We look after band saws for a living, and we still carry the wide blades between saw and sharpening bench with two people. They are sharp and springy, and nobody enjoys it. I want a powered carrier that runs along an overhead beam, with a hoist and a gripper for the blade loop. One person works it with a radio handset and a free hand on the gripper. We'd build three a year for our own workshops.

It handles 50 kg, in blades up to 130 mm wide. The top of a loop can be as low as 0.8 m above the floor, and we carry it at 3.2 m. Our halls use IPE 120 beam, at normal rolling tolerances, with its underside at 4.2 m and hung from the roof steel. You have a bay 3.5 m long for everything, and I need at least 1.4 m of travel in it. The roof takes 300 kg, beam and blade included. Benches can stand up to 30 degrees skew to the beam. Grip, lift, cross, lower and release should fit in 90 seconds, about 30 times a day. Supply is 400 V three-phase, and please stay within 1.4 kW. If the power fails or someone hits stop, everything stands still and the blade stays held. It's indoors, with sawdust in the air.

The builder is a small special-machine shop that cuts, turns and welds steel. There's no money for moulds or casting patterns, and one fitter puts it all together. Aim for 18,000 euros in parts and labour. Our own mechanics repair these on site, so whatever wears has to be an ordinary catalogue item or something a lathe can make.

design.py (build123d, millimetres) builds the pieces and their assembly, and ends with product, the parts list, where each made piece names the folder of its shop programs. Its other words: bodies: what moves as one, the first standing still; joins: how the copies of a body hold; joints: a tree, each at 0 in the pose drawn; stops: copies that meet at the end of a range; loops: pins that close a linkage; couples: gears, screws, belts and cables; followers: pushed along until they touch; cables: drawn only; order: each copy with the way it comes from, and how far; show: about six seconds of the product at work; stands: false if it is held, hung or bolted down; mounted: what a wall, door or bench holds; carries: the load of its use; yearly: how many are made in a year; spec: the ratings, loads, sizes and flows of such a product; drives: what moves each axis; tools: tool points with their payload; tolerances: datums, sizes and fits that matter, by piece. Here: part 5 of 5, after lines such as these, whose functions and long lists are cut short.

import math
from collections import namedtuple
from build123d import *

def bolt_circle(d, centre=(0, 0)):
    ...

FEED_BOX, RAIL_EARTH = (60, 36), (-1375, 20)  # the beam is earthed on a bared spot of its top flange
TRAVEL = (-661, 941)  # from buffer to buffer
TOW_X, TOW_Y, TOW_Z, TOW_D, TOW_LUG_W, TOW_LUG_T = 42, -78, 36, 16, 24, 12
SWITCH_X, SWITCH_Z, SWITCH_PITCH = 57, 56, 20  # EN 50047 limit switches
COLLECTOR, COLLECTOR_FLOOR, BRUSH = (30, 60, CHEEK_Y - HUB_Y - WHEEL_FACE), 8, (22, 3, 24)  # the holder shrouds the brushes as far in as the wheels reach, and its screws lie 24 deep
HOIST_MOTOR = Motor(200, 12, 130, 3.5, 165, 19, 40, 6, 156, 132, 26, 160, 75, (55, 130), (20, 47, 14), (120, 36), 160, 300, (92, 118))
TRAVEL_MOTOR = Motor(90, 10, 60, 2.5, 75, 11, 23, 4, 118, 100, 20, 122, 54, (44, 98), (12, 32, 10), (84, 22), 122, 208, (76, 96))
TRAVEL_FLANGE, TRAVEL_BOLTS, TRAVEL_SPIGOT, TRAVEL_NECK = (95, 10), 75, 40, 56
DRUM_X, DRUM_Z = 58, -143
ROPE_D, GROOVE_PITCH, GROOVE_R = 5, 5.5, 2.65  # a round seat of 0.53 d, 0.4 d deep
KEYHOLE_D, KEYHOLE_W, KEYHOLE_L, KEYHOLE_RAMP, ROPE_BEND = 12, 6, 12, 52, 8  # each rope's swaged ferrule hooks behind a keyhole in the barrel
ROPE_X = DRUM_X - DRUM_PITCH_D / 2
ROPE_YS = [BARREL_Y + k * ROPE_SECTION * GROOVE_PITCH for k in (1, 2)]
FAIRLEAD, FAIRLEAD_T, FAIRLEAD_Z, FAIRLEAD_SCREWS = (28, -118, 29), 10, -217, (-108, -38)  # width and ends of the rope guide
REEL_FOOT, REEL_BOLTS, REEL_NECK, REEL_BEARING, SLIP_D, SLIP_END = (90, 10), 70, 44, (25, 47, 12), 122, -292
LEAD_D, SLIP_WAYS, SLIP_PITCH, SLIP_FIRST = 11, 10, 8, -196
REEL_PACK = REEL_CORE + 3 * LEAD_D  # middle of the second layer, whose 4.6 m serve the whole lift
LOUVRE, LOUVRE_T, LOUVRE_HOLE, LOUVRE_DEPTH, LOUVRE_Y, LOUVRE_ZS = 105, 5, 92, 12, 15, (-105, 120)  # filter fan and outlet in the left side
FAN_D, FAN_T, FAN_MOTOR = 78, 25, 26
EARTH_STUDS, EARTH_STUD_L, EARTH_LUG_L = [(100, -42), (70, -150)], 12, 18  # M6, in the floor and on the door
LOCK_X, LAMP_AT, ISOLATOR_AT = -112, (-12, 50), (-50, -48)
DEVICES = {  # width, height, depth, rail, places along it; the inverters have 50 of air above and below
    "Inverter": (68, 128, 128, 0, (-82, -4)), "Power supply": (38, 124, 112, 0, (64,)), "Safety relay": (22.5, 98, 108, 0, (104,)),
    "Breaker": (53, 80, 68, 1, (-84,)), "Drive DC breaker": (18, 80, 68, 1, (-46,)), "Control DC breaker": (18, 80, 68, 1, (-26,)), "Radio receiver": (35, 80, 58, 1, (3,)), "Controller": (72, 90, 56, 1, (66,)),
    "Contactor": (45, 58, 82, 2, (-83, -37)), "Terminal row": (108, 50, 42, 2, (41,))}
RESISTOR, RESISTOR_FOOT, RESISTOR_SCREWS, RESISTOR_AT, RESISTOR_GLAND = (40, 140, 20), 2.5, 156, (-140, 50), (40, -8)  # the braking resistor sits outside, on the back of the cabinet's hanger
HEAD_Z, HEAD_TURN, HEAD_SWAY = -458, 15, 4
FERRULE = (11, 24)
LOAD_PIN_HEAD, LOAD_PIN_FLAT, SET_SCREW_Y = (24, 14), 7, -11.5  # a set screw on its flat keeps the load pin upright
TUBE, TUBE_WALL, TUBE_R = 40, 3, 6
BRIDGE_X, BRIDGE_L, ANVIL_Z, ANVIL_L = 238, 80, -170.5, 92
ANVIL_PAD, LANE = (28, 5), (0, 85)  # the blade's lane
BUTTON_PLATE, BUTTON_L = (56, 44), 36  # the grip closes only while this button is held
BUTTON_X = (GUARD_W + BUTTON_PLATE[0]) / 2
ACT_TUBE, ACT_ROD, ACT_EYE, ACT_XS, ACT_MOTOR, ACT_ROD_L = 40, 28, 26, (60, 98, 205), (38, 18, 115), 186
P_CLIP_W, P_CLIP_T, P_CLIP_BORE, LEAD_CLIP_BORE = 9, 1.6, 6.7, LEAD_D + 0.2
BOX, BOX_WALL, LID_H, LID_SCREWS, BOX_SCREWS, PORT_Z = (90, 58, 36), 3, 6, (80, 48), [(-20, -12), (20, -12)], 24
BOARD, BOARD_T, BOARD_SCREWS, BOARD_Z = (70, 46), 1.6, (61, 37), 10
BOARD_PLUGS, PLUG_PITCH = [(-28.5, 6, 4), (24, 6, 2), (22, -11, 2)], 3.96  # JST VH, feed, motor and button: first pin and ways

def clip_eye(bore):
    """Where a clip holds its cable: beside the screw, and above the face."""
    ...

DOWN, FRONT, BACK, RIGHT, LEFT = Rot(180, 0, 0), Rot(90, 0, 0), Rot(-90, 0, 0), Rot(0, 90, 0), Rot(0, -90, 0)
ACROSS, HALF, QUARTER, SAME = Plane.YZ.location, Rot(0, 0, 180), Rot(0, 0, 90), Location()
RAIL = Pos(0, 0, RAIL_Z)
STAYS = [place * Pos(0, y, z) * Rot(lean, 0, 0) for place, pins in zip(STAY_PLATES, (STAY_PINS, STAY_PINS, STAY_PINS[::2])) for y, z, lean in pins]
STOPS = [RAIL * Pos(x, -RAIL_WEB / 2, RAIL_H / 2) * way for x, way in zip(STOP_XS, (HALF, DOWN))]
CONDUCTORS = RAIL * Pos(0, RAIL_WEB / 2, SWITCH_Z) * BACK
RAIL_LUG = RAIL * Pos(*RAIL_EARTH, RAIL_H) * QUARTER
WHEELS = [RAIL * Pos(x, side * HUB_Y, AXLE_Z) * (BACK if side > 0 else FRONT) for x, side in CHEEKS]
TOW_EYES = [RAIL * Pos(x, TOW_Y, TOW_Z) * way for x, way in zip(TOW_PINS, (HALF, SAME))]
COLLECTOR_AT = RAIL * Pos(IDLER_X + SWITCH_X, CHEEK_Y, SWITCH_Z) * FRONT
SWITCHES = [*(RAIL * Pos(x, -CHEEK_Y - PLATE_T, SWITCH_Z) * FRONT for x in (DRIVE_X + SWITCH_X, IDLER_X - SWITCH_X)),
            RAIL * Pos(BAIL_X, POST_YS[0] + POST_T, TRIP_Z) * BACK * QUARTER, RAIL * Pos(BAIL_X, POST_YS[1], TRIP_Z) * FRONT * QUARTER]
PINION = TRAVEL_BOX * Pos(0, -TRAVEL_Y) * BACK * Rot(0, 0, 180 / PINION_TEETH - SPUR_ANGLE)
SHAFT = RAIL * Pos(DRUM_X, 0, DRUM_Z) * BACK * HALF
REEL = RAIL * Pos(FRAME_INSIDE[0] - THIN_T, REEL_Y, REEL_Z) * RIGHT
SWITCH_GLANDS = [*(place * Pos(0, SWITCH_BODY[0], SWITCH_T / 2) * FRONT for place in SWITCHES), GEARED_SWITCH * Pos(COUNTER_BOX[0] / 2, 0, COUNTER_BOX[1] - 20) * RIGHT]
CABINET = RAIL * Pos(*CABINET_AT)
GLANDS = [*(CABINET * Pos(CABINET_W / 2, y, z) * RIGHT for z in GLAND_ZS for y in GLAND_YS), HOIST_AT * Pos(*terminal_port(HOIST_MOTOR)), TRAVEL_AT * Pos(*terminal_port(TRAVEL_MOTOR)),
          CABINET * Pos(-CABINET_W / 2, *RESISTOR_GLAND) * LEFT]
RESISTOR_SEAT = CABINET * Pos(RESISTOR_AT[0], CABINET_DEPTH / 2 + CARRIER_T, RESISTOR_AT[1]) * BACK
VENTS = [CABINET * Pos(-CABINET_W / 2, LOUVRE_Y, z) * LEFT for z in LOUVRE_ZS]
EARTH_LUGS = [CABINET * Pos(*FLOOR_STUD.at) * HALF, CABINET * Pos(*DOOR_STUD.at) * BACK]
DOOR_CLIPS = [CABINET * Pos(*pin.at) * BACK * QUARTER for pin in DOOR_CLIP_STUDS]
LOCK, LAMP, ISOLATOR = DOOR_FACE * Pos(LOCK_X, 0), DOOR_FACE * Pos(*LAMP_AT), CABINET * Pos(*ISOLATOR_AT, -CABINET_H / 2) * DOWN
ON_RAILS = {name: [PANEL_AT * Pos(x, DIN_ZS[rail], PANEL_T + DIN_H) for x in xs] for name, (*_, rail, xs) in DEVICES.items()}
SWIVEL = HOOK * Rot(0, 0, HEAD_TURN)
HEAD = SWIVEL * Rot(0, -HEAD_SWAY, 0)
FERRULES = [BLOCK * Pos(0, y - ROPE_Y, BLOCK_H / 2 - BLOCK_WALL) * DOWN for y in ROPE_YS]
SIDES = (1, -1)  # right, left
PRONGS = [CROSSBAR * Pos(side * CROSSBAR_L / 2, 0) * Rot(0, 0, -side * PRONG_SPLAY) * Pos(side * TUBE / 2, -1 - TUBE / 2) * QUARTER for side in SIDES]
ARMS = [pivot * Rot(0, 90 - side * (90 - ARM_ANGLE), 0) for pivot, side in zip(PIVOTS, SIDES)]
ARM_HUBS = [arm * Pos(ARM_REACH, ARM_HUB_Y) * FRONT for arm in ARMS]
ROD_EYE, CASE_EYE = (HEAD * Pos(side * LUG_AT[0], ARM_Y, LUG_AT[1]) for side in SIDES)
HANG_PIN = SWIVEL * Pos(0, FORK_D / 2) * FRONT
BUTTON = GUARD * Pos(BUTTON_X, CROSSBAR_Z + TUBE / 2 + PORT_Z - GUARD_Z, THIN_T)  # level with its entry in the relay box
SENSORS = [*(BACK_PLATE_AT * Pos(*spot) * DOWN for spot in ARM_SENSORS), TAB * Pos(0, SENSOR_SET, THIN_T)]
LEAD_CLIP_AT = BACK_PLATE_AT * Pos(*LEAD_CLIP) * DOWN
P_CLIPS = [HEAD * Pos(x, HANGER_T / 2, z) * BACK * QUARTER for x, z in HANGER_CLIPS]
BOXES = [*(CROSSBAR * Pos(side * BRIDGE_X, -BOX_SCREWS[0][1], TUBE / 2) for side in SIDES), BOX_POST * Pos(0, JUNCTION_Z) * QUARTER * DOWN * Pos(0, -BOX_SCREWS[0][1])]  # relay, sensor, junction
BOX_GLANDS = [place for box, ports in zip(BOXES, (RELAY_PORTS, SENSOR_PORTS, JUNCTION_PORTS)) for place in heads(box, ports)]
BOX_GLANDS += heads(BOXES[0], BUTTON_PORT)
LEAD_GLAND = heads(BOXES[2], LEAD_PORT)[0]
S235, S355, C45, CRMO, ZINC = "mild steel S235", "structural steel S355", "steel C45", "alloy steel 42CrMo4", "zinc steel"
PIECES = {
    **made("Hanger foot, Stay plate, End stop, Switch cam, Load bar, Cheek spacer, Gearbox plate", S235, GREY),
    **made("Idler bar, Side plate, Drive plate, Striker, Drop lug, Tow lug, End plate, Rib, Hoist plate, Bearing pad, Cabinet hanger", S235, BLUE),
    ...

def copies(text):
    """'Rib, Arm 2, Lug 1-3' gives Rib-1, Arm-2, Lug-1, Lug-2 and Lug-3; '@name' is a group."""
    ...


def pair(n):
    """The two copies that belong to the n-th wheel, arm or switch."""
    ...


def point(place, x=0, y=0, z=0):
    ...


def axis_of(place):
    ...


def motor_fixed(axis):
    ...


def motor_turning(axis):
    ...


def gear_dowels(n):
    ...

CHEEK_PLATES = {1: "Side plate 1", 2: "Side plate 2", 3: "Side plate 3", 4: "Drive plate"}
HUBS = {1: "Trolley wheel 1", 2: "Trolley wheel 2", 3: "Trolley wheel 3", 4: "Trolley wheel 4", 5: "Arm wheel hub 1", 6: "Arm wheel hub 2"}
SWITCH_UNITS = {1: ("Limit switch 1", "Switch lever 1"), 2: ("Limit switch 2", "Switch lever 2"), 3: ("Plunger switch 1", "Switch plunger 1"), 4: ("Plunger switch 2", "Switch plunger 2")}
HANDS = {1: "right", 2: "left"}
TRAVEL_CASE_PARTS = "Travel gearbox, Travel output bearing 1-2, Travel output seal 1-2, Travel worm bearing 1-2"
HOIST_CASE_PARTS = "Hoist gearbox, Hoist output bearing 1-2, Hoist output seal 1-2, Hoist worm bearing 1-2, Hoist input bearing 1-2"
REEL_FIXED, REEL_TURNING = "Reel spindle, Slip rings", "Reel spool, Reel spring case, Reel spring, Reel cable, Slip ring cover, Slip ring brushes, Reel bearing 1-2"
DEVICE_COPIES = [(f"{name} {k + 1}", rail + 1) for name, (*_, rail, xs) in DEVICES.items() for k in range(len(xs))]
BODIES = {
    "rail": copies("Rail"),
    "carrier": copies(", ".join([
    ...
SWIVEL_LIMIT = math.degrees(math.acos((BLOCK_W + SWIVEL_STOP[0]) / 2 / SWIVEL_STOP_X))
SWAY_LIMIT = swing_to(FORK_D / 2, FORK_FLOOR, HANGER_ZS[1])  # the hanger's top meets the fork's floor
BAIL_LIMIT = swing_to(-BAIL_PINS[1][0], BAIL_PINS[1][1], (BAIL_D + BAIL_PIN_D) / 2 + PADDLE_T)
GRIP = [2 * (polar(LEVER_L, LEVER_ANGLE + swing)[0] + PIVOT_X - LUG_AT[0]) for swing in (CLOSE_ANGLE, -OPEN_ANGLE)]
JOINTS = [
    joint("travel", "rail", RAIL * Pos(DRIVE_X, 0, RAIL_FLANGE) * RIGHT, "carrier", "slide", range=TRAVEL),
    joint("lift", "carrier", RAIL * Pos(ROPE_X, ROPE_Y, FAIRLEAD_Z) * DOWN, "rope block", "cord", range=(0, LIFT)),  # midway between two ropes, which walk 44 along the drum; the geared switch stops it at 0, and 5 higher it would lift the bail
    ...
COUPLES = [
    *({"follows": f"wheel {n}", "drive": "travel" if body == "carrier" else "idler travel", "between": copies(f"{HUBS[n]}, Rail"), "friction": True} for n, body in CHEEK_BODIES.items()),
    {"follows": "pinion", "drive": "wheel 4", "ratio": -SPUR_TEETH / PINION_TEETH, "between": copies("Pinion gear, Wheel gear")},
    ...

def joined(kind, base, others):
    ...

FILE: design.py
# Welds are MAG fillets; treads and pads are bonded with polyurethane adhesive, the travel gears with retaining compound; screws in tapped metal get medium thread lock.
# Pressed dowels (m6) other than the gears', the spring pins and the wrapped bushes are drawn at the size of their holes
JOINS = [join for group in [
    *(joined("weld", f"Hanger foot {n}", f"Stay plate {n}") for n in (1, 2, 3)), *(joined("weld", f"End stop {n}", f"Switch cam {n}") for n in (1, 2)),
    joined("weld", "Load bar", "Cheek spacer 1, Cheek spacer 4, Gearbox plate, End plate, Rib"), joined("weld", "Gearbox plate", "End plate, Rib"),
    joined("weld", "Idler bar", "Cheek spacer 2-3, Cabinet hanger"), joined("weld", "Hoist plate", "Bearing pad"), joined("weld", "Drum barrel", "Drum hub 1-2"),
    joined("glue", "Trolley wheel 4", "Wheel gear"), joined("glue", "Pinion shaft", "Pinion gear"),
    *(joined("weld", name, f"Trolley axle {n}, Drop lug {pair(n)}") for n, name in CHEEK_PLATES.items()),
    *(joined("weld", CHEEK_PLATES[n], f"Tow lug {n}, Striker {n}") for n in (1, 2)),
    *(joined("press", f"Cheek spacer {n}", f"Cheek dowel {pair(n)}") for n in CHEEK_PLATES),
    *(joined("press", name, f"Wheel bearing outer ring {pair(n)}") for n, name in HUBS.items()),
    *(joined("press", f"Counter roller {n}", f"Roller bush {pair(n)}") for n in range(1, 5)),
    joined("tie", "Tow bar", "Cable tie 1-4"), joined("linked", "Drum barrel", "Wire rope 1-2"), *(joined("crimp", f"Wire rope {n}", f"Rope ferrule {n + 2}") for n in (1, 2)), joined("press", "Limit post 1", "Bail stop pin 1-2"),
    joined("press", "Cabinet", "Hinge pin 1-2"), joined("snap", "Cabinet", "Filter fan, Filter vent"), joined("press", "Isolator", "Isolator knob"),
    joined("press", "Load bar", "Bar plug 1-2"), joined("press", "Idler bar", "Bar plug 3-4"),
    *(joined("snap", f"DIN rail {rail}", name) for name, rail in DEVICE_COPIES),
    joined("weld", "Rope block", "Swivel boss"), joined("press", "Swivel boss", "Swivel bush"), joined("press", "Swivel fork", "Cross pin, Index pin 1-2"), joined("press", "Index plate", "Index pin 1-2, Swivel stop pin 1-2"),
    joined("weld", "Back plate", "Head hanger, Anvil 1-2, Pivot housing 1-2, Box post"), joined("weld", "Anvil 2", "Sensor tab"), joined("weld", "Crossbar", "Prong 1-2, Bridge 1-2, Guard pad 1-2"),
    joined("press", "Prong 1", "Grey plug, Tube plug 4"), joined("press", "Prong 2", "Tube plug 1, Tube plug 5"), joined("weld", "Guard mesh", "Guard rail 1-2, Guard post 1-2"), joined("weld", "Guard post 1", "Button plate"),
    *(group for n in HANDS for group in (
        joined("weld", f"Bridge {n}", f"Bridge cap {n}"), joined("press", f"Bridge {n}", f"Tube plug {n + 1}"), joined("press", f"Anvil {n}", f"Tube plug {n + 5}"), joined("glue", f"Anvil {n}", f"Anvil pad {n}"),
        joined("press", f"Pivot housing {n}", f"Pivot bush {pair(n)}"), joined("weld", f"Arm {n}", f"Front lever {n}, Rear lever {n}, Jaw {n}, Guard ring {n}, Arm axle {n}"),
        joined("weld", f"Front lever {n}", f"Pivot shaft {n}"), joined("press", f"Arm {n}", f"Arm plug {pair(n)}"), joined("glue", f"Jaw {n}", f"Jaw pad {n}"),
        joined("press", f"Rear lever {n}", gear_dowels(n)), joined("press", f"Arm gear {n}", gear_dowels(n)),
        joined("weld", f"Wheel disc {n}", f"Arm wheel hub {n}, Wheel rim {n}"), joined("glue", f"Wheel rim {n}", f"Wheel tread {n}, Wheel collar {n}"),
        joined("weld", f"Guard post {n}", f"Guard rail 1-2, Guard strut {n}"), joined("weld", f"Guard strut {n}", f"Guard foot {n}"))),
] for join in group]

# ---- Order of assembly


def put(names, way=None, travel=60):
    """The copies come from the side to which the Z of way points."""
    return {"put": copies(names), **({"from": axis_of(way), "travel": travel} if way is not None else {})}


def steer(names, *moves):
    return {"put": copies(names), "path": moves}


def group(name, *steps):
    return {"group": name, "steps": steps}


def wheel_steps(n, place):
    inward = place * DOWN
    return [*(put(f"Wheel bearing outer ring {k}, Wheel bearing inner ring {k}", inward) for k in (2 * n - 1, 2 * n)), put(f"Hub circlip {n}", inward)]


def cheek_groups(n):
    inward = WHEELS[n - 1] * DOWN
    screws = [steer(f"Travel gearbox screw {k + 1}", (0, 18, 0), (2 * x, 0, 0)) for k, (x, _) in enumerate(bolt_circle(TRAVEL_BOLTS))]
    drive = [put(TRAVEL_CASE_PARTS + ", Travel worm wheel, Travel worm", BACK), *screws, put("@pinion", FRONT, 190), put("Pinion circlip", BACK)]
    return [group(f"wheel {n}", put(HUBS[n]), *([put("Wheel gear", WHEELS[3])] if n == 4 else []), *wheel_steps(n, WHEELS[n - 1])),
            group(f"cheek {n}", put(CHEEK_PLATES[n]), put(f"Trolley axle {n}, Drop lug {pair(n)}", inward), *([put(f"Tow lug {n}", FRONT), put(f"Striker {n}", inward)] if n < 3 else []), *(drive if n == 4 else []),
                  put(f"@wheel {n}", inward), put(f"Axle circlip {n}", inward), put(f"Guide roller {pair(n)}", DOWN, 90), put(f"Guide screw {pair(n)}", DOWN, 90))]


def roller_steps(n):
    return [put(f"@counter roller {n}", SAME), put(f"Roller spacer {pair(n)}", LEFT if n % 2 else RIGHT, 80), put(f"Roller pin {n}", FRONT, 80), put(f"Roller circlip {n}", BACK, 20)]


def cheek_steps(n):
    return [put(f"Cheek shim {n}", WHEELS[n - 1], 30), put(f"@cheek {n}", WHEELS[n - 1], 200), *(put(f"Cheek {name} {pair(n)}", WHEELS[n - 1], 30) for name in ("washer", "screw", "dowel"))]


def switch_steps(n):
    return [put(", ".join(SWITCH_UNITS[n]), SWITCHES[n - 1]), put(f"Switch screw {pair(n)}", SWITCHES[n - 1]), put(f"Switch gland {n}", SWITCH_GLANDS[n - 1], 20)]


def arm_groups(n):
    front, back = HEAD * FRONT, HEAD * BACK
    return [group(f"arm wheel {n}", put(f"Wheel disc {n}"), put(f"Arm wheel hub {n}", back), put(f"Wheel rim {n}", back), put(f"Wheel collar {n}", front), put(f"Wheel tread {n}", back, 130), *wheel_steps(n + 4, ARM_HUBS[n - 1])),
            group(f"arm {n}", put(f"Arm {n}"), put(f"Front lever {n}", front), put(f"Rear lever {n}, Jaw {n}, Arm axle {n}", back), put(f"Pivot shaft {n}, Guard ring {n}", back),
                  put(f"Arm plug {2 * n - 1}", ARMS[n - 1] * LEFT), put(f"Arm plug {2 * n}", ARMS[n - 1] * RIGHT), put(f"{gear_dowels(n)}, Jaw pad {n}", back, 100),
                  put(f"Arm gear {n}", back, 90), put(f"@arm wheel {n}", back), put(f"Axle circlip {n + 4}", back, 100))]


def flange_steps(name, out, bolts):
    """Bolts and nuts of a flange, which come in from the side."""
    return [steer(f"{name} {k + 1}", (out, 0, 0), (0, 40 * math.copysign(1, y), 0)) for k, (x, y) in enumerate(bolt_circle(bolts))]


ORDER = [
    *(group(f"hanger {n}", put(f"Hanger foot {n}"), put(f"Stay plate {n}", SAME)) for n in (1, 2, 3)),
    *(group(f"end stop {n}", put(f"End stop {n}"), put(f"Switch cam {n}", SAME), put(f"Buffer {n}", STOPS[n - 1] * LEFT)) for n in (1, 2)),
    group("pinion", put("Pinion shaft"), put("Pinion gear", FRONT), put("Pinion key", PINION * RIGHT)),
    *(step for n in CHEEK_PLATES for step in cheek_groups(n)),
    *(group(f"counter roller {n}", put(f"Counter roller {n}"), put(f"Roller bush {2 * n - 1}", BACK), put(f"Roller bush {2 * n}", FRONT)) for n in range(1, 5)),
    group("drum shaft", put("Drum shaft"), put("Drum key 1-2, Output key", SHAFT * RIGHT)),
    group("drum", put("Drum barrel"), put("Drum hub 1", FRONT), put("Drum hub 2", BACK), steer("Rope ferrule 3-4", (-3.2, 0, -KEYHOLE_L), (50, 0, 0)), {"put": copies("Wire rope 1-2"), "in_place": "wound"}),
    group("hoist plate", put("Hoist plate"), put("Bearing pad", BACK), put("Sight screw", FRONT), put("Flange bearing housing, Flange bearing outer ring, Flange bearing inner ring", BACK), put("Flange bearing washer 1-4", BACK), put("Flange bearing screw 1-4", BACK)),
    group("front post", put("Limit post 1"), put("Bail stop pin 1-2", BACK), *switch_steps(3)),
    group("rear post", put("Limit post 2"), *switch_steps(4)),
    group("paddle", put("Limit paddle"), put("Trip nut 1, Trip nut 3", RIGHT), put("Trip screw 1-2", RIGHT), put("Trip nut 2, Trip nut 4", LEFT)),
    group("limit gear", put("Limit bail"), put("@rear post", FRONT, 220), put("@paddle", FRONT, 220), put("Paddle screw 1-3", SAME), put("@front post", FRONT)),
    group("carrier", put("Load bar"), put("Cheek spacer 1", FRONT), put("Cheek spacer 4", BACK), put("Gearbox plate", BACK), put("End plate", LEFT), put("Rib", RIGHT, 200),
          *roller_steps(1), *roller_steps(2), put("Bar plug 1", LEFT), put("Bar plug 2", RIGHT), put(f"{REEL_FIXED}, {REEL_TURNING}", LEFT), *flange_steps("Reel screw", -18, REEL_BOLTS),
          put(HOIST_CASE_PARTS + ", Hoist worm wheel, Hoist worm, Hoist input pinion", BACK, 120), put("Hoist gearbox screw 1-4", FRONT), put("@drum shaft", FRONT, 340), put("Drum circlip 2", BACK),
          put("@drum", FRONT, 220), put("Drum circlip 1", FRONT), steer("Rope keeper 1", (0, 0, -160)), steer("Rope keeper 2", (0, 0, -160)), put("Keeper screw 1-2", LEFT, 25), put("Keeper screw 3-4", RIGHT, 25),
          put("@hoist plate", FRONT), put("Pad shim 1, Pad shim 3", SAME), put("Pad shim 2, Pad shim 4", DOWN, 120), put("Pad screw 1-2", LEFT, 25), put("Pad screw 3-4", RIGHT, 25),
          put("Geared limit switch, Geared switch spindle", BACK), put("Geared switch screw 1-2", BACK, 100), put("Switch gland 5", RIGHT),
          put("Rope guide", DOWN, 100), put("Rope guide screw 1-2", LEFT, 25), put("@limit gear", DOWN, 120), put("Post screw 1-4", RIGHT, 38), put("Hoist plate screw 1-2", FRONT),
          put(f"{motor_fixed('Hoist')}, {motor_turning('Hoist')}", RIGHT, 100), *flange_steps("Hoist motor bolt", -42, HOIST_MOTOR.bolts), *flange_steps("Hoist motor nut", 20, HOIST_MOTOR.bolts),
          *cheek_steps(1), *cheek_steps(4), put(f"{motor_fixed('Travel')}, {motor_turning('Travel')}", RIGHT, 480), *flange_steps("Travel motor screw", -17, TRAVEL_MOTOR.bolts),
          put("Cable gland 10-11", RIGHT, 20), *switch_steps(1)),
    group("panel", put("Mounting plate"), put("DIN rail 1-3", FRONT), put("DIN rail screw 1-6", FRONT), put("DIN rail nut 1-6", BACK), *(put(name, FRONT, 150) for name, _ in DEVICE_COPIES)),
    group("door", put("Cabinet door, Door gasket"), put("Signal lamp", FRONT), put("Panel nut 2", BACK), put("Lock housing", FRONT), put("Panel nut 1", BACK), put("Earth lug 2, Cable clip 4-5", BACK), put("Earth nut 2, Clip nut 1-2", BACK)),
    group("cabinet", put("Cabinet"), *(steer(name, (0, 0, 30), (0, -100, 0)) for name in ("Earth lug 1", "Earth nut 1")),
          *(step for n in range(1, 10) for step in (put(f"Cable gland {n}", RIGHT), steer(f"Gland nut {n}", (-45, 0, 0), (0, 0, 30), (0, -180, 0)))),
          put("Cable gland 12", LEFT), steer("Gland nut 10", (45, 0, 0), (0, -180, 0)), put("@panel", FRONT, 220), put("Mounting screw 1-4", FRONT, 220),
          steer("Isolator", (0, 0, 36), (0, -120, 0)), put("Panel nut 3", DOWN), put("Isolator knob", DOWN), {**put("Lock cam", FRONT), "turn": {"at": LOCK.position, "axis": axis_of(LOCK), "angle": 90}},
          put("@door", FRONT), put("Hinge pin 1-2", SAME, 40), put("Filter fan, Fan impeller", LEFT), put("Filter vent", LEFT)),
    group("idler", put("Idler bar"), put("Cheek spacer 2", FRONT), put("Cheek spacer 3", BACK), put("Cabinet hanger", DOWN), put("Braking resistor", BACK), put("Resistor screw 1-2", BACK), *roller_steps(3), *roller_steps(4),
          put("Bar plug 3", LEFT), put("Bar plug 4", RIGHT), *cheek_steps(3), put("Current collector, Collector brush 1-4", FRONT), put("Collector screw 1-2", FRONT), *cheek_steps(2), *switch_steps(2)),
    group("tow bar", put("Rod end 1, Rod end ball 1"), put("Rod end nut 1", LEFT), put("Tow bar", LEFT), put("Rod end nut 2", LEFT), put("Rod end 2, Rod end ball 2", LEFT)),
    *(step for n in HANDS for step in arm_groups(n)),
    group("guard", put("Guard rail 1"), put("Guard post 1-2", HEAD * DOWN), put("Guard mesh", HEAD * FRONT), put("Guard rail 2", HEAD * DOWN), put("Guard strut 1-2", HEAD * BACK), put("Guard foot 1-2", HEAD * BACK),
          put("Button plate", HEAD * RIGHT), put("Grip button", HEAD * FRONT), put("Panel nut 4", HEAD * BACK)),
    group("crossbar", put("Crossbar"), put("Prong 1-2, Bridge 1-2", HEAD * DOWN), put("Bridge cap 1-2", HEAD * BACK), put("Guard pad 1-2", HEAD * FRONT), put("Tube plug 2-3", HEAD * FRONT),
          put("Grey plug", PRONGS[0] * LEFT), put("Tube plug 1", PRONGS[1] * LEFT), put("Tube plug 4", PRONGS[0] * RIGHT), put("Tube plug 5", PRONGS[1] * RIGHT)),

    group("head", put("Back plate"), put("Pivot housing 1-2, Anvil 1-2, Box post", HEAD * BACK), put("Head hanger", HEAD * BACK), put("Sensor tab", HEAD * BACK),
          put("Pivot bush 1, Pivot bush 3", HEAD * FRONT), put("Tube plug 6-7, Pivot bush 2, Pivot bush 4, Arm sensor 1-2", HEAD * BACK), put("Anvil pad 1-2", HEAD * DOWN),
          put("Arm stop 1-2", HEAD * FRONT), put("Arm stop screw 1-4", HEAD * FRONT), put("@arm 1", HEAD * FRONT, 250), put("@arm 2", HEAD * FRONT, 250), put("Pivot shim 1-2", HEAD * BACK), put("Pivot circlip 1-2", HEAD * BACK),
          put("Grip actuator, Actuator rod", HEAD, 120), put("Actuator pin 1-2", HEAD * FRONT), put("Actuator circlip 1-2", HEAD * BACK, 6), put("@crossbar", HEAD * FRONT, 300), put("Bridge screw 1-8", HEAD * BACK),
          put("Relay box, Sensor box", HEAD), put("Junction box", HEAD * BACK), put("Box screw 1-4", HEAD), put("Box screw 5-6", HEAD * BACK), put("Relay board", HEAD), put("Board screw 1-4", HEAD),
          *(put(f"Box gland {k + 1}", place, 12) for k, place in enumerate(BOX_GLANDS)), put("Cable gland 13", LEAD_GLAND, 12), put("Box lid 1-2", HEAD), put("Box lid 3", HEAD * BACK), put("Lid screw 1-8", HEAD), put("Lid screw 9-12", HEAD * BACK),
          put("@guard", HEAD * FRONT), put("Guard bolt 1-4", HEAD * FRONT, 150), put("Cable clip 1-3, Lead clip", HEAD * BACK), put("Clip screw 1-4", HEAD * BACK), put("Blade sensor", HEAD, 30)),
    group("fork", put("Swivel fork"), put("Index plate", SAME, 90), put("Index pin 1-2, Swivel stop pin 1-2", SAME, 90)),
    group("rope block", put("Rope block"), put("Swivel boss", DOWN), steer("Swivel bush", (0, 0, 40), (0, -70, 0)), steer("Thrust bearing housing washer, Thrust bearing balls, Thrust bearing shaft washer", (0, 0, 5), (0, -70, 0)),
          steer("Detent nut", (0, -50, 0)), put("Detent plunger, Detent ball", DOWN), put("@fork", DOWN, 90), steer("Castle nut", (0, 0, 26), (0, -70, 0)), put("Cross pin", SWIVEL * BACK, 80)),
    put("Rail"), *(put(f"@hanger {n}", SAME) for n in (1, 2, 3)), put("Hanger screw 1-12", SAME), *(put(f"Turnbuckle {k + 1}", place) for k, place in reversed(list(enumerate(STAYS)))),
    put("Stay bolt 1-6", RIGHT), put("Stay nut 1-6", LEFT), put("Stay bolt 7-8", BACK), put("Stay nut 7-8", FRONT),
    put("Conductor housing, Conductor 1-4", BACK), put("Conductor screw 1-4", BACK), put("Earth lug 3", SAME), put("Earth screw", SAME),
    put("@idler", RIGHT, 2200), put("@cabinet", FRONT, 400), put("Cabinet screw 1-4", BACK), put("@carrier", RIGHT, 1700), put("Conductor end cap", BACK), put("Conductor screw 5", BACK),
    steer("@tow bar", (0, -100, 0)), put("Tow screw 1-2", SAME), {"put": copies("Cable tie 1-4"), "in_place": "tied"},
    put("@end stop 1", FRONT), put("@end stop 2", FRONT), put("Stop bolt 1-4", FRONT), put("Stop nut 1-4", BACK),
    # Each rope is threaded through the block before its ferrule is swaged on
    put("@rope block", DOWN), steer("Rope ferrule 1", (0, -40, 0)), steer("Rope ferrule 2", (0, 40, 0)), put("@head", DOWN, 120), put("Load pin", SWIVEL * BACK, 200), put("Suspension circlip", SWIVEL * FRONT, 6),
    steer("Load pin screw", (0, 0, -18), (60, 16, 0), (0, 0, 130), (0, -400, 0)),
]

# ---- Cables


def cable(d, finish, *stations, bend=5):
    """A cable along straight runs between (body, point) stations, bent round each corner with bend x d."""
    spots = [Vector(spot) for _, spot in stations]
    runs = [b - a for a, b in zip(spots, spots[1:])]
    way = [[stations[0][0], spots[0], runs[0].normalized()]]
    for (body, _), corner, before, after in zip(stations[1:], spots[1:], runs, runs[1:]):
        cut = min(bend * d * math.tan(math.radians(before.get_angle(after) / 2)), 0.48 * before.length, 0.48 * after.length)
        ends = [(-cut, before), (cut, after)] if cut > 0.5 else [(0, before)]
        way += [[body, corner + run.normalized() * step, run.normalized()] for step, run in ends]
    return {"d": d, "finish": finish, "through": [*way, [stations[-1][0], spots[-1], runs[-1].normalized()]]}


def on(body, place, *spots):
    return [(body, point(place, *spot)) for spot in spots]


def into(body, gland_at, lead, depth=10):
    """A straight run into a gland, from lead outside it."""
    return on(body, gland_at, (0, 0, lead), (0, 0, -depth))


def clipped(body, clip, *along, aside=0, bore=P_CLIP_BORE):
    x, z = clip_eye(bore)
    return on(body, clip, *((x + aside, y, z) for y in along))


def terminal(name, x, side, out=0, n=0):
    """A terminal on the upper (1) or lower (-1) step of a device in the cabinet."""
    w, h, depth = DEVICES[name][:3]
    return on("idler", ON_RAILS[name][n], (x, side * (h / 2 - 4), out or depth - 12))


def from_cabinet(k):
    """From the terminal row through the k-th gland."""
    x = 24 * (k % 3) - 8 * (k // 3) - 4
    return [*terminal("Terminal row", x, -1), *terminal("Terminal row", x, -1, 84), *on("idler", GLANDS[k], (0, 0, -34), (0, 0, 66 + 10 * (k // 3)))]


def trunk(k, d, finish, seat, *tail):
    """Out of the cabinet, up in the bundle and along the tow bar, at seat from its axis."""
    x, y = 10 * (k // 3) - 442, 10 * (k % 3) - 128
    by, bz = TOW_Y + seat[0], TOW_Z + seat[1]
    return cable(d, finish, *from_cabinet(k), *on("idler", RAIL, (x, y, -165), (x, y, -25)), *on("tow bar", RAIL, (-385, by, bz), (-15, by, bz)), *tail)


def wire(start, end, d=4, finish="black plastic", out=146):
    return cable(d, finish, *terminal(*start[:3], 0, *start[3:]), *terminal(*start[:3], out, *start[3:]), *terminal(*end[:3], out, *end[3:]), *terminal(*end[:3], 0, *end[3:]), bend=3.5)


SHEATH, DARK_SHEATH, SIGNAL, EARTH = "#c6c8c8 plastic", "#2b2f33 plastic", "#1f3f9f plastic", "green plastic"

# Supply rails and what hangs on them:
#   3 x 400 V and earth, fused 16 A at the hall's lockable mains switch: conductor rail > collector > cable 1 > isolator > breaker, 6 A > contactors 1 and 2 in series > inverters; breaker > power supply.
#   Inverter 1, 2.4 A (3.6 A peak) > cable 2 > hoist motor, 1.9 A, and > braking resistor; inverter 2 > cable 3 > travel motor, 0.7 A.
#   24 V for the drives, 8 A: power supply > drive DC breaker > fourth poles of contactors 1 and 2 in series > terminals; from there
#     > each inverter's brake relay > two more cores of its motor cable > brake, 2 A for both; > cable 4 > slip rings > cable 10 > junction box > relay board > actuator, 6 A.
#     The relay that closes the grip gets its signal only through the button on the guard.
#   24 V for the controls, 2 A: power supply > control DC breaker > controller and lamp, safety relay, radio receiver, and by the terminals to fan, switches and the head's sensors.
#   The reel's ten cores: drive 24 V, control 24 V, a 0 V for each, open, close, three sensors and the load pin.
#   Earth: end feed > beam; collector > terminals > top-hat rails, the studs of cabinet and door, and a core of each motor cable, which earths the carrier. The head has 24 V only.
#   Controller inputs: travel switches (cables 5, 6), upper switch (7), geared switch and potentiometer (9), and by the sensor box and the reel the head's three sensors and the load pin.
#   The geared switch slows the hoist to 30 mm/s over the last 150 at each end. The load pin stops hoisting over 1000 N (overload), and lowering under 250 N (slack rope).
#   The handset's stop button (by the receiver) and the final switch (cable 8) lie in series in both channels of the safety relay. It opens the safe torque off of both inverters
#     and both contactors, without the controller: motors, brakes and grip lose their supply, the brakes close by their springs, and the self-locking actuator stays where it is.
CABLES = [
    cable(9, SHEATH, *on("idler", ISOLATOR, (24, 0, -26), (80, 0, -26)), *on("idler", GLANDS[6], (0, 0, -50), (0, 0, 72)), *on("idler", RAIL, (-440, 100, -250), (-478, 110, SWITCH_Z)),
          *on("idler", COLLECTOR_AT, (90, 0, 15), (COLLECTOR[0] / 2, 0, 15))),
    trunk(7, 10, SHEATH, (-10, -10), *on("carrier", RAIL, (160, -104, -36), (300, -80, -36), (440, 90, -36), (470, 186, -60)), *into("carrier", GLANDS[9], 75)),
    trunk(8, 10, SHEATH, (-14, 1), *on("carrier", RAIL, (160, -116, -46), (300, -92, -46), (440, 70, -50), (430, 232, -28)), *into("carrier", GLANDS[10], 70)),
    trunk(4, 9, SHEATH, (-2, -14), *on("carrier", RAIL, (40, -110, 0), (-50, -110, -30)), *on("carrier", REEL, (-90, 0, -30), (-8, 0, -30))),
    trunk(3, 6, DARK_SHEATH, (-9, 9), *on("carrier", RAIL, (110, -120, 10), (160, -100, -62)), *into("carrier", SWITCH_GLANDS[0], 66)),
    cable(6, SHEATH, *from_cabinet(5), *on("idler", RAIL, (-452, -108, -165), (-452, -108, 20), (-540, -105, 30), (-580, -100, -50), (-640, -90, -66)), *into("idler", SWITCH_GLANDS[1], 58)),
    trunk(0, 6, SHEATH, (-21, -8), *on("carrier", RAIL, (160, -186, -62), (222, -186, -200), (246, -186, -262)), *into("carrier", SWITCH_GLANDS[2], 66)),
    trunk(1, 6, SHEATH, (-20, -16), *on("carrier", RAIL, (154, -184, -66), (216, -184, -204), (280, -90, -280)), *into("carrier", SWITCH_GLANDS[3], 56)),
    trunk(2, 6, DARK_SHEATH, (-12, -18), *on("carrier", RAIL, (160, -108, -55), (300, -84, -55), (430, 80, -62), (420, 215, -108)), *into("carrier", SWITCH_GLANDS[4], 120)),
    cable(LEAD_D, "#3a4046 plastic", *on("reel", REEL, (0, REEL_PACK / 2 + LEAD_D, -150)), *on("carrier", REEL, (110, REEL_PACK / 2 + LEAD_D, -150)), *on("rope block", HEAD, (-208, 25, 100)),
          *clipped("head", LEAD_CLIP_AT, -32, 50, bore=LEAD_CLIP_BORE), *on("head", HEAD, (-185, 75, -150)), *into("head", LEAD_GLAND, 80), bend=3.2),
    cable(6, DARK_SHEATH, *into("head", BOX_GLANDS[8], 45)[::-1], *clipped("head", P_CLIPS[0], 40, -40), *on("head", HEAD, (224, 15, -105)), *into("head", BOX_GLANDS[0], 70)),
    cable(5, DARK_SHEATH, *into("head", BOX_GLANDS[7], 70)[::-1], *on("head", HEAD, (-196, -8, 100)), *into("head", BOX_GLANDS[5], 45)),
    cable(5, DARK_SHEATH, *into("head", BOX_GLANDS[1], 170)[::-1], *on("head", HEAD, (60, 120, -40)), *into("actuator", CASE_EYE * Pos(sum(ACT_XS[:2]) / 2, ACT_MOTOR[2], ACT_MOTOR[1]) * BACK, 48, 0)),
    *(cable(4, DARK_SHEATH, *into("head", sensor_at, lead, -26)[::-1], *way, *into("head", gland_at, 80))
      for sensor_at, gland_at, lead, way in zip(SENSORS, (BOX_GLANDS[3], BOX_GLANDS[4], BOX_GLANDS[2]), (55, 95, 60), (
          [*on("head", HEAD, (150, 30, -130)), *clipped("head", P_CLIPS[1], -40, 40), *on("head", HEAD, (-120, 50, -112), (-247, 50, -112))],
          on("head", HEAD, (-190, 90, -125), (-229, 60, -100)), []))),
    cable(4, DARK_SHEATH, *into("swivel", HANG_PIN * DOWN, 60, -LOAD_PIN_HEAD[1])[::-1], *on("head", HEAD, (45, 70, -80)), *clipped("head", P_CLIPS[2], -36, 36),
          *on("head", HEAD, (-45, 60, -122), (-330, 60, -122)), *into("head", BOX_GLANDS[6], 45)),
    cable(4, DARK_SHEATH, *on("head", BUTTON, (0, 0, -BUTTON_L)), *into("head", BOX_GLANDS[9], BUTTON_X - BRIDGE_X - BOX[0] / 2)),
    *(cable(ROPE_D, ZINC, *on("carrier", RAIL, (ROPE_X, y, DRUM_Z), (ROPE_X, y, FAIRLEAD_Z)), *on("rope block", ferrule, (0, 0, FERRULE[1]))) for y, ferrule in zip(ROPE_YS, FERRULES)),
    cable(4, "black plastic", *terminal("Breaker", -16, -1), *terminal("Breaker", -16, -1, 126), *on("idler", ISOLATOR, (-55, 0, -26), (-24, 0, -26)), bend=3.5),
    wire(("Breaker", -8, 1), ("Contactor", -12, 1), out=100),
    wire(("Contactor", -12, -1), ("Contactor", 12, -1, 1), out=98),
    wire(("Contactor", -12, 1, 1), ("Inverter", -8, -1)),
    wire(("Contactor", -4, 1, 1), ("Inverter", -24, -1, 1)),
    wire(("Inverter", 16, -1), ("Terminal row", -36, 1), out=154),
    wire(("Inverter", 0, -1, 1), ("Terminal row", -20, 1), out=154),
    cable(7, SHEATH, *terminal("Inverter", -24, -1), *terminal("Inverter", -24, -1, 146), *on("idler", CABINET, (-106, -68, -26), (-106, -15, -20)), *on("idler", GLANDS[11], (0, 0, -44), (0, 0, 58)),
          *on("idler", RESISTOR_SEAT, (-68, 135, 10), (-10, 135, 10), (-10, RESISTOR[1] / 2, 10)), bend=3.3),
    wire(("Breaker", 8, 1), ("Power supply", -8, -1), out=161),
    *(wire(start, end, 3, SIGNAL, out) for start, end, out in (
        # 24 V for the drives, through both contactors
        (("Power supply", 0, -1), ("Drive DC breaker", 0, 1), 136), (("Drive DC breaker", 0, -1), ("Contactor", 12, 1), 94), (("Contactor", 4, -1), ("Contactor", -4, -1, 1), 90),
        (("Contactor", 12, 1, 1), ("Terminal row", -12, 1), 90), (("Terminal row", -12, 1), ("Inverter", 24, -1), 141), (("Terminal row", 12, 1), ("Inverter", 24, -1, 1), 141),
        # 24 V for the controls
        (("Power supply", 8, -1), ("Control DC breaker", 0, 1), 128), (("Control DC breaker", 0, -1), ("Terminal row", 28, 1), 78), (("Terminal row", 28, 1), ("Controller", 20, -1), 66),
        (("Terminal row", 36, 1), ("Safety relay", -6, -1), 118), (("Control DC breaker", 0, -1), ("Radio receiver", 0, -1), 73),
        # Stop circuit: stop button and final switch in; both coils with their mirror contacts, both safe torque off inputs and a signal out
        (("Radio receiver", -8, 1), ("Safety relay", 0, -1), 122), (("Terminal row", 44, 1), ("Safety relay", 6, -1), 118),
        (("Safety relay", -8, 1), ("Contactor", 4, 1), 150), (("Safety relay", -4, 1), ("Contactor", 4, 1, 1), 150),
        (("Safety relay", 0, 1), ("Inverter", 16, 1), 136), (("Safety relay", 4, 1), ("Inverter", 16, 1, 1), 140), (("Safety relay", 8, 1), ("Controller", 28, 1), 124))),
    cable(3, EARTH, *on("idler", ISOLATOR, (24, -14, -36), (60, -14, -36)), *terminal("Terminal row", -28, -1, 70), *terminal("Terminal row", -28, -1), bend=3.5),
    cable(4, EARTH, *on("rail", RAIL_LUG, (EARTH_LUG_L, 0, 2.5), (55, 0, 2.5)), *on("rail", CONDUCTORS, (RAIL_EARTH[0], 0, 73), (RAIL_EARTH[0], 0, FEED_BOX[1]))),
    cable(3, EARTH, *terminal("Terminal row", 4, 1), *terminal("Terminal row", 4, 1, 120), *on("idler", EARTH_LUGS[0], (50, 0, 2.5), (EARTH_LUG_L, 0, 2.5))),
    cable(3, EARTH, *terminal("Terminal row", -4, 1), *terminal("Terminal row", -4, 1, 135), *on("idler", CABINET, (130, -58, -150)), *clipped("door", DOOR_CLIPS[0], -22, 8), *on("door", EARTH_LUGS[1], (EARTH_LUG_L, 0, 2.5))),
    *(cable(1.6, SIGNAL, *terminal("Terminal row", x, 1), *terminal("Terminal row", x, 1, 100), *into("idler", VENTS[0] * Pos(side, -38, -LOUVRE_DEPTH - FAN_T) * DOWN, 100, 0)) for x, side in ((-44, 20), (-28, 24))),
    wire(("Controller", 4, 1), ("Terminal row", 20, 1), 4, SIGNAL, 80),
    wire(("Controller", -20, 1), ("Inverter", 0, 1, 1), 3, SIGNAL),
    wire(("Controller", -28, 1), ("Inverter", 0, 1), 3, SIGNAL, 134),
    wire(("Controller", -20, -1), ("Radio receiver", 8, -1), 3, SIGNAL, 80),
    *(cable(2, SIGNAL, *terminal("Controller", x, 1), *terminal("Controller", x, 1, 80), *on("idler", CABINET, (122, -50, y - 40)), *on("door", CABINET, (118, -78, LAMP_AT[1] + y)),
            *clipped("door", DOOR_CLIPS[1], -12, 12, aside=-y / 4), *on("door", LAMP, (45, y, -26), (8.5, y, -26))) for x, y in ((20, -4), (12, 4))),
    *(cable(1.8, SIGNAL, *on("head", gland_at, (0, 0, -6), (0, 0, -12)), *on("head", BOXES[0], (x, y - k * PLUG_PITCH, BOX[2] - 2), (x, y - k * PLUG_PITCH, BOARD_Z + BOARD_T)), bend=3.2)
      for gland_at, (x, y, ways) in zip([*BOX_GLANDS[:2], BOX_GLANDS[9]], BOARD_PLUGS) for k in range(ways)),
]

product = {
    "name": "Band saw rail: overhead monorail hoist carrier with blade gripper",
    "yearly": 3,
    "pieces": PIECES,
    "bodies": BODIES,
    "joins": JOINS,
    "joints": JOINTS,
    "couples": COUPLES,
    "loops": [{"between": ["actuator rod", "right arm"], "at": ROD_EYE.position, "axis": axis_of(HEAD * FRONT)},
              {"between": ["tow bar", "idler"], "at": TOW_EYES[1].position, "axis": (0, 0, 1)}],
    "stops": [{"joint": "travel", "at": TRAVEL[0], "between": copies("Striker 2, Buffer 1")}, {"joint": "travel", "at": TRAVEL[1], "between": copies("Striker 1, Buffer 2")},
              *({"joint": "swivel", "at": side * SWIVEL_LIMIT - HEAD_TURN, "between": copies("Swivel stop pin 1, Rope block")} for side in SIDES),
              *({"joint": "sway", "at": side * SWAY_LIMIT - HEAD_SWAY, "between": copies("Head hanger, Swivel fork")} for side in SIDES),
              *({"joint": "limit bail", "at": angle, "between": copies(f"Limit paddle, Bail stop pin {n}")} for n, angle in ((1, 0), (2, BAIL_LIMIT))),
              *({"joint": "door", "at": angle, "between": copies(f"{name}, Cabinet")} for name, angle in (("Door gasket", 0), ("Cabinet door", 90)))],
    "followers": [{"joint": name, "between": copies(parts), "toward": -1} for name, parts in (
        ("right limit", "Switch lever 1, Switch cam 2"), ("left limit", "Switch lever 2, Switch cam 1"), ("upper limit", "Switch plunger 1, Trip screw 1"), ("final limit", "Switch plunger 2, Trip screw 2"),
        ("detent", "Detent ball, Index plate"))],
    "drives": [{"joint": "travel", "by": copies("Travel motor stator, Travel motor rotor"), "rated": 480, "peak": 720, "speed": 276, "brake": True},
               {"joint": "drum", "by": copies("Hoist motor stator, Hoist motor rotor"), "rated": 150, "peak": 225, "speed": 140, "brake": True},  # lifts 8.8 m/min
               {"joint": "grip", "by": copies("Grip actuator, Actuator rod"), "rated": 3500, "peak": 3500, "speed": 11}],
    "tools": [{"on": "Anvil-1", "at": point(HEAD, 0, sum(LANE) / 2, ANVIL_Z - TUBE / 2 - ANVIL_PAD[1]), "payload_kg": 50}],  # the blade lies on both wheels and both jaws; this is its middle
    "cables": CABLES,
    "order": ORDER,
    "show": [{"light": True, "seconds": 0.3}, {"move": {"travel": -300, "grip": GRIP[1]}, "seconds": 1.2}, {"move": {"drum": 500}, "seconds": 1.5},
             {"move": {"grip": GRIP[0]}, "seconds": 1.2}, {"move": {"drum": 0}, "seconds": 1.5}, {"move": {"travel": 600}, "seconds": 2}],
    "carries": [{"on": copies("Wheel tread 1-2"), "newtons": 490}],
    "tolerances": {"together": [["Rear lever", "Arm gear"], ["Index plate", "Swivel fork"], ["Side plate", "Cheek spacer"], ["Drive plate", "Cheek spacer"]]},  # dowel holes are reamed through both, once set
    "stands": False,
    "mounted": copies("Turnbuckle 1-8"),
    "spec": {"grams": 177000, "volts": 400, "watts": 1400},  # the mass is an estimate: 140 kg of carrier and head, 37 kg of rail with its fittings
}
